Hand-over note: visit to a biobank supplier

The customer sells freezer boxes to hospital and university labs. They want a 7 x 7 divider that drops into the box, so that each of 49 cryovials keeps its own place and can be found by row and column. Volume is 200,000 a year.

**What it must fit**
- Box: 126.6 mm square inside, 50 mm high, with a flat floor.
- Vials: 12.4 mm body, 13.5 mm cap, 48 to 49 mm high. Leave at least 2 mm in all over the cap, for frost and loose labels.

**In use**
- Vials are picked out with thick gloves, so at least 15 mm of each must stand free. Each must be supported to at least half its height.
- It goes down to -196 °C and comes back to a damp bench, with frost and condensate. Nobody washes it; a soiled one is thrown away.
- People miss the cell and push a vial down on the divider. It must take 5 N.
- Staff lift the empty divider out by pinching it near the middle. It must stay in one piece.

**Freight and handling**
- Each may take up no more than 200 cm³ in the shipping carton and weigh no more than 35 g.
- The lab must have it ready in 10 seconds, without tools or instructions, using no more than 5 N.

**Price**
- Aim for €0.25 ex works. The customer buys on price.

**Maker**
- A packaging converter. Its tools can't cut an opening narrower than 1.3 mm, and the width of a cut varies by up to 0.2 mm.

---

**What the box already does**

The box has a floor and four walls, so I don't need to supply them. The vials can stand on the box floor, and the box can close the outer cells. What remains is six walls one way and six the other. A rim would add four more pieces and corner joints, and would part nothing from anything.

The loads are small. A filled vial weighs about 0.04 N. The real cases are 5 N pushed down on a wall, the lift by one wall, and whatever the freight limit makes the divider do.

**Getting 49 cells into 200 cm³**

The freight limit settles the layout. A rigid moulded grid only 120 mm square and 24.5 mm high, half the height of the tallest vial, already fills 120 x 120 x 24.5 = 353 cm³. Loose strips would pack very small, but the lab would have to make 36 joints in 10 seconds. So the grid must arrive assembled and collapse.

Twelve strips crossing in half-lap slots do this. Every crossing is an upright hinge, and the two sets shear together from squares to narrow diamonds. Glue at the crossings would stop them turning. Folded 80 degrees from square, the grid is about 211 mm long, 22.4 mm thick and 28 mm high, or 132 cm³.

For the material I compare polypropylene sheet with solid white card. Polypropylene is glassy and brittle well above -196 °C, and the sheet costs more. At €0.25, card wins. It must be sized against water at the mill, because frost melts on it.

**Cell, length and height**

I set the pitch at 17.8 mm, which leaves 16.8 mm between 1 mm walls. The strips are 123.4 mm long, so the grid has 3.2 mm of play in the box. The outermost crossings sit 44.5 mm from the middle, which leaves 16.7 mm from the last wall to the strip ends. Even when the grid is pushed against one side of the box, the outer cells there are about as wide as the inner ones.

Nothing in the grid stops it at square; the box does that. The outer strips of a set are 89 mm apart, so 3.2 mm of play lets each strip lean about 2 degrees from the box sides.

For height, the vials allow 24.5 mm (half of 49) to 33 mm (48 less 15). I take 28 mm, which uses 15% less board than 33.

**Board thickness**

A wall pushed from above acts as a card tongue between two slots. Its narrowest section is 14 mm and it is 20 mm tall to the slot root. With 2000 MPa across the grain, usual for solid board, and the top taken as free, it buckles at π² x 2000 x (14 x 1³ / 12) / (4 x 20²) = 14 N. Board of 0.6 mm would buckle at 3 N. Board of 1.5 mm would bring the grid to about 42 g and strain too far in folding. So it is 1 mm: 39 cm³ of card at 0.7 g/cm³ is about 28 g.

**Slots for folding**

Slots are 1.3 mm wide. That is the narrowest the shop can cut, and it still clears board 5% over its thickness in a cut 0.2 mm narrow.

When the strips lie almost parallel, a 1.3 mm slot is too narrow for the card passing through it. Its two edges must spring apart, by about 0.9 mm each. If both slots ended near half height, the card would have to make that twist within 0.4 mm, and it would crease. So each slot runs on to 20 mm deep. The two roots are then 2 x 20 - 28 = 12 mm apart, and the strain is 3 x 0.9 x 1 / (2 x 12²) = 0.94%. Card springs back from about 1.2%.

A slot 20 mm deep no longer sets the height, so only part of its width runs on. The rest stops at a ledge 14.2 mm deep. On a flat floor the strips stand flush with 0.4 mm between facing ledges. Off the floor the ledges stop the upper strips from sinking further.

**Holding the sets together**

With slots open upward in one set and downward in the other, the lower strips would drop out when the grid is lifted by an upper one. The obvious cure is a slot narrower than the board. The shop can't cut that, and a 0.2 mm variation would swing it between jammed and loose.

Instead I bow the upper strips' slots by 0.6 mm and keep them 1.3 mm wide. Each slot bears on the lower strip at three places and bends it 0.3 mm over 13.3 mm: 6 x 0.3 x 1 / 13.3² = 1.0% strain. I estimate 2 N of hold a crossing. With thin board and a wide cut the bend falls to 0.05 mm and the hold to about 0.2 N. A grid pinched by one upper strip hangs 0.25 N on six crossings, or 0.04 N each.

The lower strips keep straight slots. A 0.6 mm bow is easy to overlook, so each lower strip has a 2.4 mm hole beside every slot. The holes tell the two sets apart and show which way round a strip lies.

**Cutting and nesting**

At 2.4 million strips a year, plotter or laser cutting is too slow. Both strips are die cut from one reel of board, 28 mm wide, with the grain along the strip. One stroke punches the slots and holes and cuts the strip to length. This asks for flat pieces with through cuts only and no punch narrower than 1.3 mm. About 95% of the board ends up in the product. Nothing is bought in apart from the board.

Assembly:
1. Check that every slug has cleared.
2. Stand six pierced strips in a comb, slots up, all holes on the same side of their slots.
3. Bring six plain strips over them in a second comb, slots down, all bows the same way. The mouths are 2 mm wide, so each strip may be 0.5 mm out.
4. Press down the last 14 mm, where the slots engage, against a flat plate until the edges are flush. I estimate 90 N.
5. Inspect the joints, fold and pack.

**Check against the brief**

- 49 places in the box: met, with 3.2 mm of play. Rows and columns can be counted, but the divider doesn't mark where to start; the customer has to say whether the box does.
- 2 mm over the cap: met. With slot play, the bend in the lower strips and the lean in the box all at their worst, a corner cell still has about 15.8 mm across the cap, which is 2.3 mm over it.
- 15 mm free, half the height supported: met, with 20 mm free on the shortest vial and 28 mm of wall against 24.5.
- 5 N on a wall: 14 N by calculation between crossings, for dry card. Damp card is softer, so the sum has to be redone with the chosen board's damp stiffness. The free strip ends are held on one side only, so this is to be tested.
- Lifts in one piece: a margin of about five at the worst tolerances, by estimate, before creep and damp lower it; to be tested with both.
- 200 cm³: met, at 132 cm³ folded, as long as the carton holds the grid shut against its spring.
- 35 g: met, at about 28 g. Denser board, at 0.8 g/cm³ and 5% over its thickness, would bring it to 33 g, so the board order must cap the density there.
- Ready in 10 seconds with 5 N: to be tested on grids stored flat, whose opening force I haven't worked out. I estimate that a fresh grid springs most of the way open and needs 0.5 N for the last degrees; folding it again takes up to 3.2 N.
- -196 °C and damp: to be tested on the chosen board.
- €0.25: not costed; the converter has to price board, cutting and assembly. Card, one reel for both strips, one stroke a strip and no glue serve it.

Some weak spots stay open. A vial can lean about 9 degrees toward a wall, further toward a corner, and more in an outer cell, where the gap can open to 19.9 mm. A grid stored flat creeps and has to be pulled open, and creep also lowers the hold at the crossings. Thick board in a narrow cut is bent 0.55 mm, which strains it about 2%, so it will take some set. Grip and folding also strain the same part of the lower strip, and I have only worked them separately. Where they add, 1.0 + 0.94 = 1.9% is more than card springs back from. Before release the bow must shrink, which takes a more even cut, or the strips must be taller with deeper slots, and their weight and buckling worked again. A soaked divider is scrap; if melting frost can soak it, the board needs a coating.

design.py (build123d, millimetres) builds the pieces and their assembly, and ends with product, the parts list, where each made piece names the folder of its shop programs. Its other words: bodies: what moves as one, the first standing still; joints: a tree, each at 0 in the pose drawn; loops: pins that close a linkage; order: each copy with the way it comes from, and how far; show: about six seconds of the product at work; bends: pressed aside as the other moves; yearly: how many are made in a year; spec: the ratings, loads, sizes and flows of such a product.

FILE: design.py
"""Card divider, 7 x 7 cells, for a cryovial freezer box: twelve slotted strips, six by six."""

from build123d import *


LENGTH = 123.4  # the strip ends fit inside a 133 x 133 x 52 cryobox
HEIGHT = 28
BOARD = 1
STRIPS = 6  # in each set
PITCH = 17.8  # each cell takes one 2 ml cryovial: body 12.4, cap to 13.5

# Half-lap slots. Those of the upper strips are slightly bowed: they bend the lower strips like leaves, and hold them by friction.
SLOT = BOARD + 0.3  # play for the cut (0.2) and the board (5%)
GRIP = 0.3  # the lower strip is bent so far, for 2 N a crossing; thin board and a cut 0.2 off leave 0.2 N
BOW = SLOT - BOARD + GRIP
LEAD_IN = 0.5  # the mouth is so much wider than the board on each side
MOUTH = BOARD + 2 * LEAD_IN
SEAT_DEPTH = HEIGHT / 2 + 0.2  # a ledge in each slot: the two meet within 0.4 of flush
SLOT_DEPTH = 20  # runs on beside the ledge, so that the card twists over 12 mm as the grid folds

HOLE = 2.4
HOLE_OFFSET = 4  # from the middle of its crossing
HOLE_HEIGHT = 17

FOLD = 80  # degrees from square to flat, either way

STATIONS = [(i - (STRIPS - 1) / 2) * PITCH for i in range(STRIPS)]


def slot_profile(bowed):
    """One slot, from its mouth at the origin along +y. Bowed, one edge bears at both ends and the other between them."""
    right = BOARD / 2 if bowed else SLOT / 2
    left = right - SLOT
    reach = HEIGHT - SEAT_DEPTH  # of the crossing strip's ledge
    relief = SLOT_DEPTH - reach + SLOT
    with BuildSketch() as slot:
        with BuildLine():
            Polyline((left, LEAD_IN), (-MOUTH / 2, 0), (MOUTH / 2, 0), (right, LEAD_IN))
            for x in (left, right):
                if bowed:
                    ThreePointArc((x, LEAD_IN), (x + BOW, (LEAD_IN + reach) / 2), (x, reach))
                else:
                    Line((x, LEAD_IN), (x, reach))
            Polyline((left, reach), (left, SEAT_DEPTH), (right, SEAT_DEPTH), (right, reach))
        make_face()
        with Locations((-SLOT / 2, SLOT_DEPTH - relief / 2)):
            SlotOverall(relief, SLOT, rotation=90)
    return slot.sketch


def make_pierced_strip():
    """Lower strip: its slots open upward, with a hole beside each."""
    slot = slot_profile(bowed=False).mirror(Plane.XZ)
    with BuildPart() as strip:
        with BuildSketch(Plane.XZ):
            Rectangle(LENGTH, HEIGHT, align=(Align.CENTER, Align.MIN))
            with Locations([(x, HEIGHT) for x in STATIONS]):  # slots from the top edge
                add(slot, mode=Mode.SUBTRACT)
            with Locations([(x + HOLE_OFFSET, HOLE_HEIGHT) for x in STATIONS]):
                Circle(HOLE / 2, mode=Mode.SUBTRACT)
        extrude(amount=BOARD / 2, both=True)
    return strip.part


def make_plain_strip():
    """Upper strip: its slots open downward."""
    slot = slot_profile(bowed=True)
    with BuildPart() as strip:
        with BuildSketch(Plane.XZ):
            Rectangle(LENGTH, HEIGHT, align=(Align.CENTER, Align.MIN))
            with Locations([(x, 0) for x in STATIONS]):  # slots from the bottom edge
                add(slot, mode=Mode.SUBTRACT)
        extrude(amount=BOARD / 2, both=True)
    return strip.part


if __name__ == "__main__":
    pierced_strip = make_pierced_strip()
    plain_strip = make_plain_strip()
    assembly = Compound(children=[
        *[Location((0, y, 0)) * pierced_strip for y in STATIONS],  # Pierced strip
        *[Location((x, 0, 0), (0, 0, -90)) * plain_strip for x in STATIONS],  # Plain strip
    ])

ROWS = {f"row {i + 1}": [f"Pierced strip-{i + 1}"] for i in range(STRIPS)}
COLUMNS = {f"column {i + 1}": [f"Plain strip-{i + 1}"] for i in range(STRIPS)}
PIERCED, PLAIN = sum(ROWS.values(), []), sum(COLUMNS.values(), [])
CROSSINGS = [[lower, upper] for lower in PIERCED for upper in PLAIN]
WHITE_CARD = {"material": "card", "finish": "#f3eee6 card", "flexible": True}
UP = [0, 0, 1]
HINGE = {"type": "hinge", "range": [-FOLD, FOLD]}

GRAMS = 28
WEIGHT = round(GRAMS * 0.0098, 2)  # N
VIAL_WEIGHT = 0.04  # N, filled
BOX_DEPTH = 50  # inside a 2 inch cryobox
FINGER = 8  # width of a fingertip
MIDDLE_GRIP = {"grip": PIERCED[2], "at": [0, STATIONS[2], HEIGHT - FINGER / 2]}
MIDDLE_CELL = {"mate": "cryovial", "at": [0, 0, HEIGHT], "hold": PIERCED[2]}
# The grid is folded by a corner crossing: a push at the very tip would crease the strip's end.
CORNER_GRIP = {"grip": PIERCED[-1], "at": [STATIONS[0] - FINGER * 3 / 4, STATIONS[-1], HEIGHT - FINGER], "hold": PIERCED[0]}


def pivot(column, row):
    """The upright line about which two strips turn in each other's slots."""
    return {"at": [STATIONS[column], STATIONS[row], HEIGHT / 2], "axis": UP}


product = {
    "name": "Cryovial box divider, 7 x 7",
    "yearly": 200000,
    "pieces": {
        "Pierced strip": {"folder": "pierced_strip", **WHITE_CARD},
        "Plain strip": {"folder": "plain_strip", **WHITE_CARD},
    },
    "bodies": {**ROWS, **COLUMNS},
    # The strips form parallelograms, so all cells shear together.
    "joints": [
        {"name": "fold", "on": "row 1", "moves": "column 1", **pivot(0, 0), **HINGE},
        *[{"name": f"column {i + 1} pivot", "on": "row 1", "moves": f"column {i + 1}", **pivot(i, 0), **HINGE}
          for i in range(1, STRIPS)],
        *[{"name": f"row {i + 1} pivot", "on": "column 1", "moves": f"row {i + 1}", **pivot(0, i), **HINGE}
          for i in range(1, STRIPS)],
    ],
    "loops": [{"between": [f"row {i + 1}", f"column {i + 1}"], **pivot(i, i)} for i in range(1, STRIPS)],
    "bends": CROSSINGS,
    # The lower set stands in a comb on a flat plate, and the upper set is pressed down flush with about 90 N.
    "order": [{"put": PIERCED}, {"put": PLAIN, "from": UP, "travel": HEIGHT + 2}],
    "show": [{"move": {"fold": FOLD}, "seconds": 2}, {"move": {"fold": 0}, "seconds": 2},
             {"move": {"fold": -FOLD / 2}, "seconds": 1}, {"move": {"fold": 0}, "seconds": 1}],
    "spec": {
        "size": [LENGTH, LENGTH, HEIGHT],
        "grams": GRAMS,
        "mates": [],
        "wetted": [],  # the sample stays in its vial
        "meets": ["water"],  # frost and condensate
        "range_c": [-196, 121],  # dry heat only, no steam
        "loads": [{"on": PIERCED[2], "newtons": 5, "way": [0, 0, -1], "at": [0, STATIONS[2], HEIGHT]}],  # a vial set down on a wall
        "acts": [
            {"act": "lift", "mate": "bench", "from": 0, "to": BOX_DEPTH, **MIDDLE_GRIP, "by": ["weight"],
             "curve": [[0, WEIGHT], [BOX_DEPTH, WEIGHT]], "source": "worked"},
            {"act": "open from flat", "joint": "fold", "from": FOLD, "to": 0, **CORNER_GRIP, "by": CROSSINGS,
             "curve": [[FOLD, -1.9], [45, -0.6], [10, -0.4], [0, 0.5]], "source": "worked"},
            {"act": "lower into box", "mate": "cryobox", "from": BOX_DEPTH, "to": 0, **MIDDLE_GRIP, "by": ["weight"],
             "curve": [[BOX_DEPTH, -WEIGHT], [0, -WEIGHT]], "source": "worked"},
            {"act": "vial into cell", **MIDDLE_CELL, "from": HEIGHT, "to": 0, "by": ["weight"],
             "curve": [[HEIGHT, -VIAL_WEIGHT], [0, -VIAL_WEIGHT]], "source": "worked"},
            {"act": "tube from hole", **MIDDLE_CELL, "from": 0, "to": BOX_DEPTH, "by": ["weight"],
             "curve": [[0, VIAL_WEIGHT], [BOX_DEPTH, VIAL_WEIGHT]], "source": "worked"},
            {"act": "lift out of box", "mate": "cryobox", "from": 0, "to": BOX_DEPTH, **MIDDLE_GRIP, "by": ["weight"],
             "curve": [[0, WEIGHT], [BOX_DEPTH, WEIGHT]], "source": "worked"},
            {"act": "fold flat", "joint": "fold", "from": 0, "to": FOLD, **CORNER_GRIP, "by": CROSSINGS,
             "curve": [[0, 0.5], [10, 1.7], [45, 1.8], [FOLD, 3.2]], "source": "worked"},
        ],
    },
}
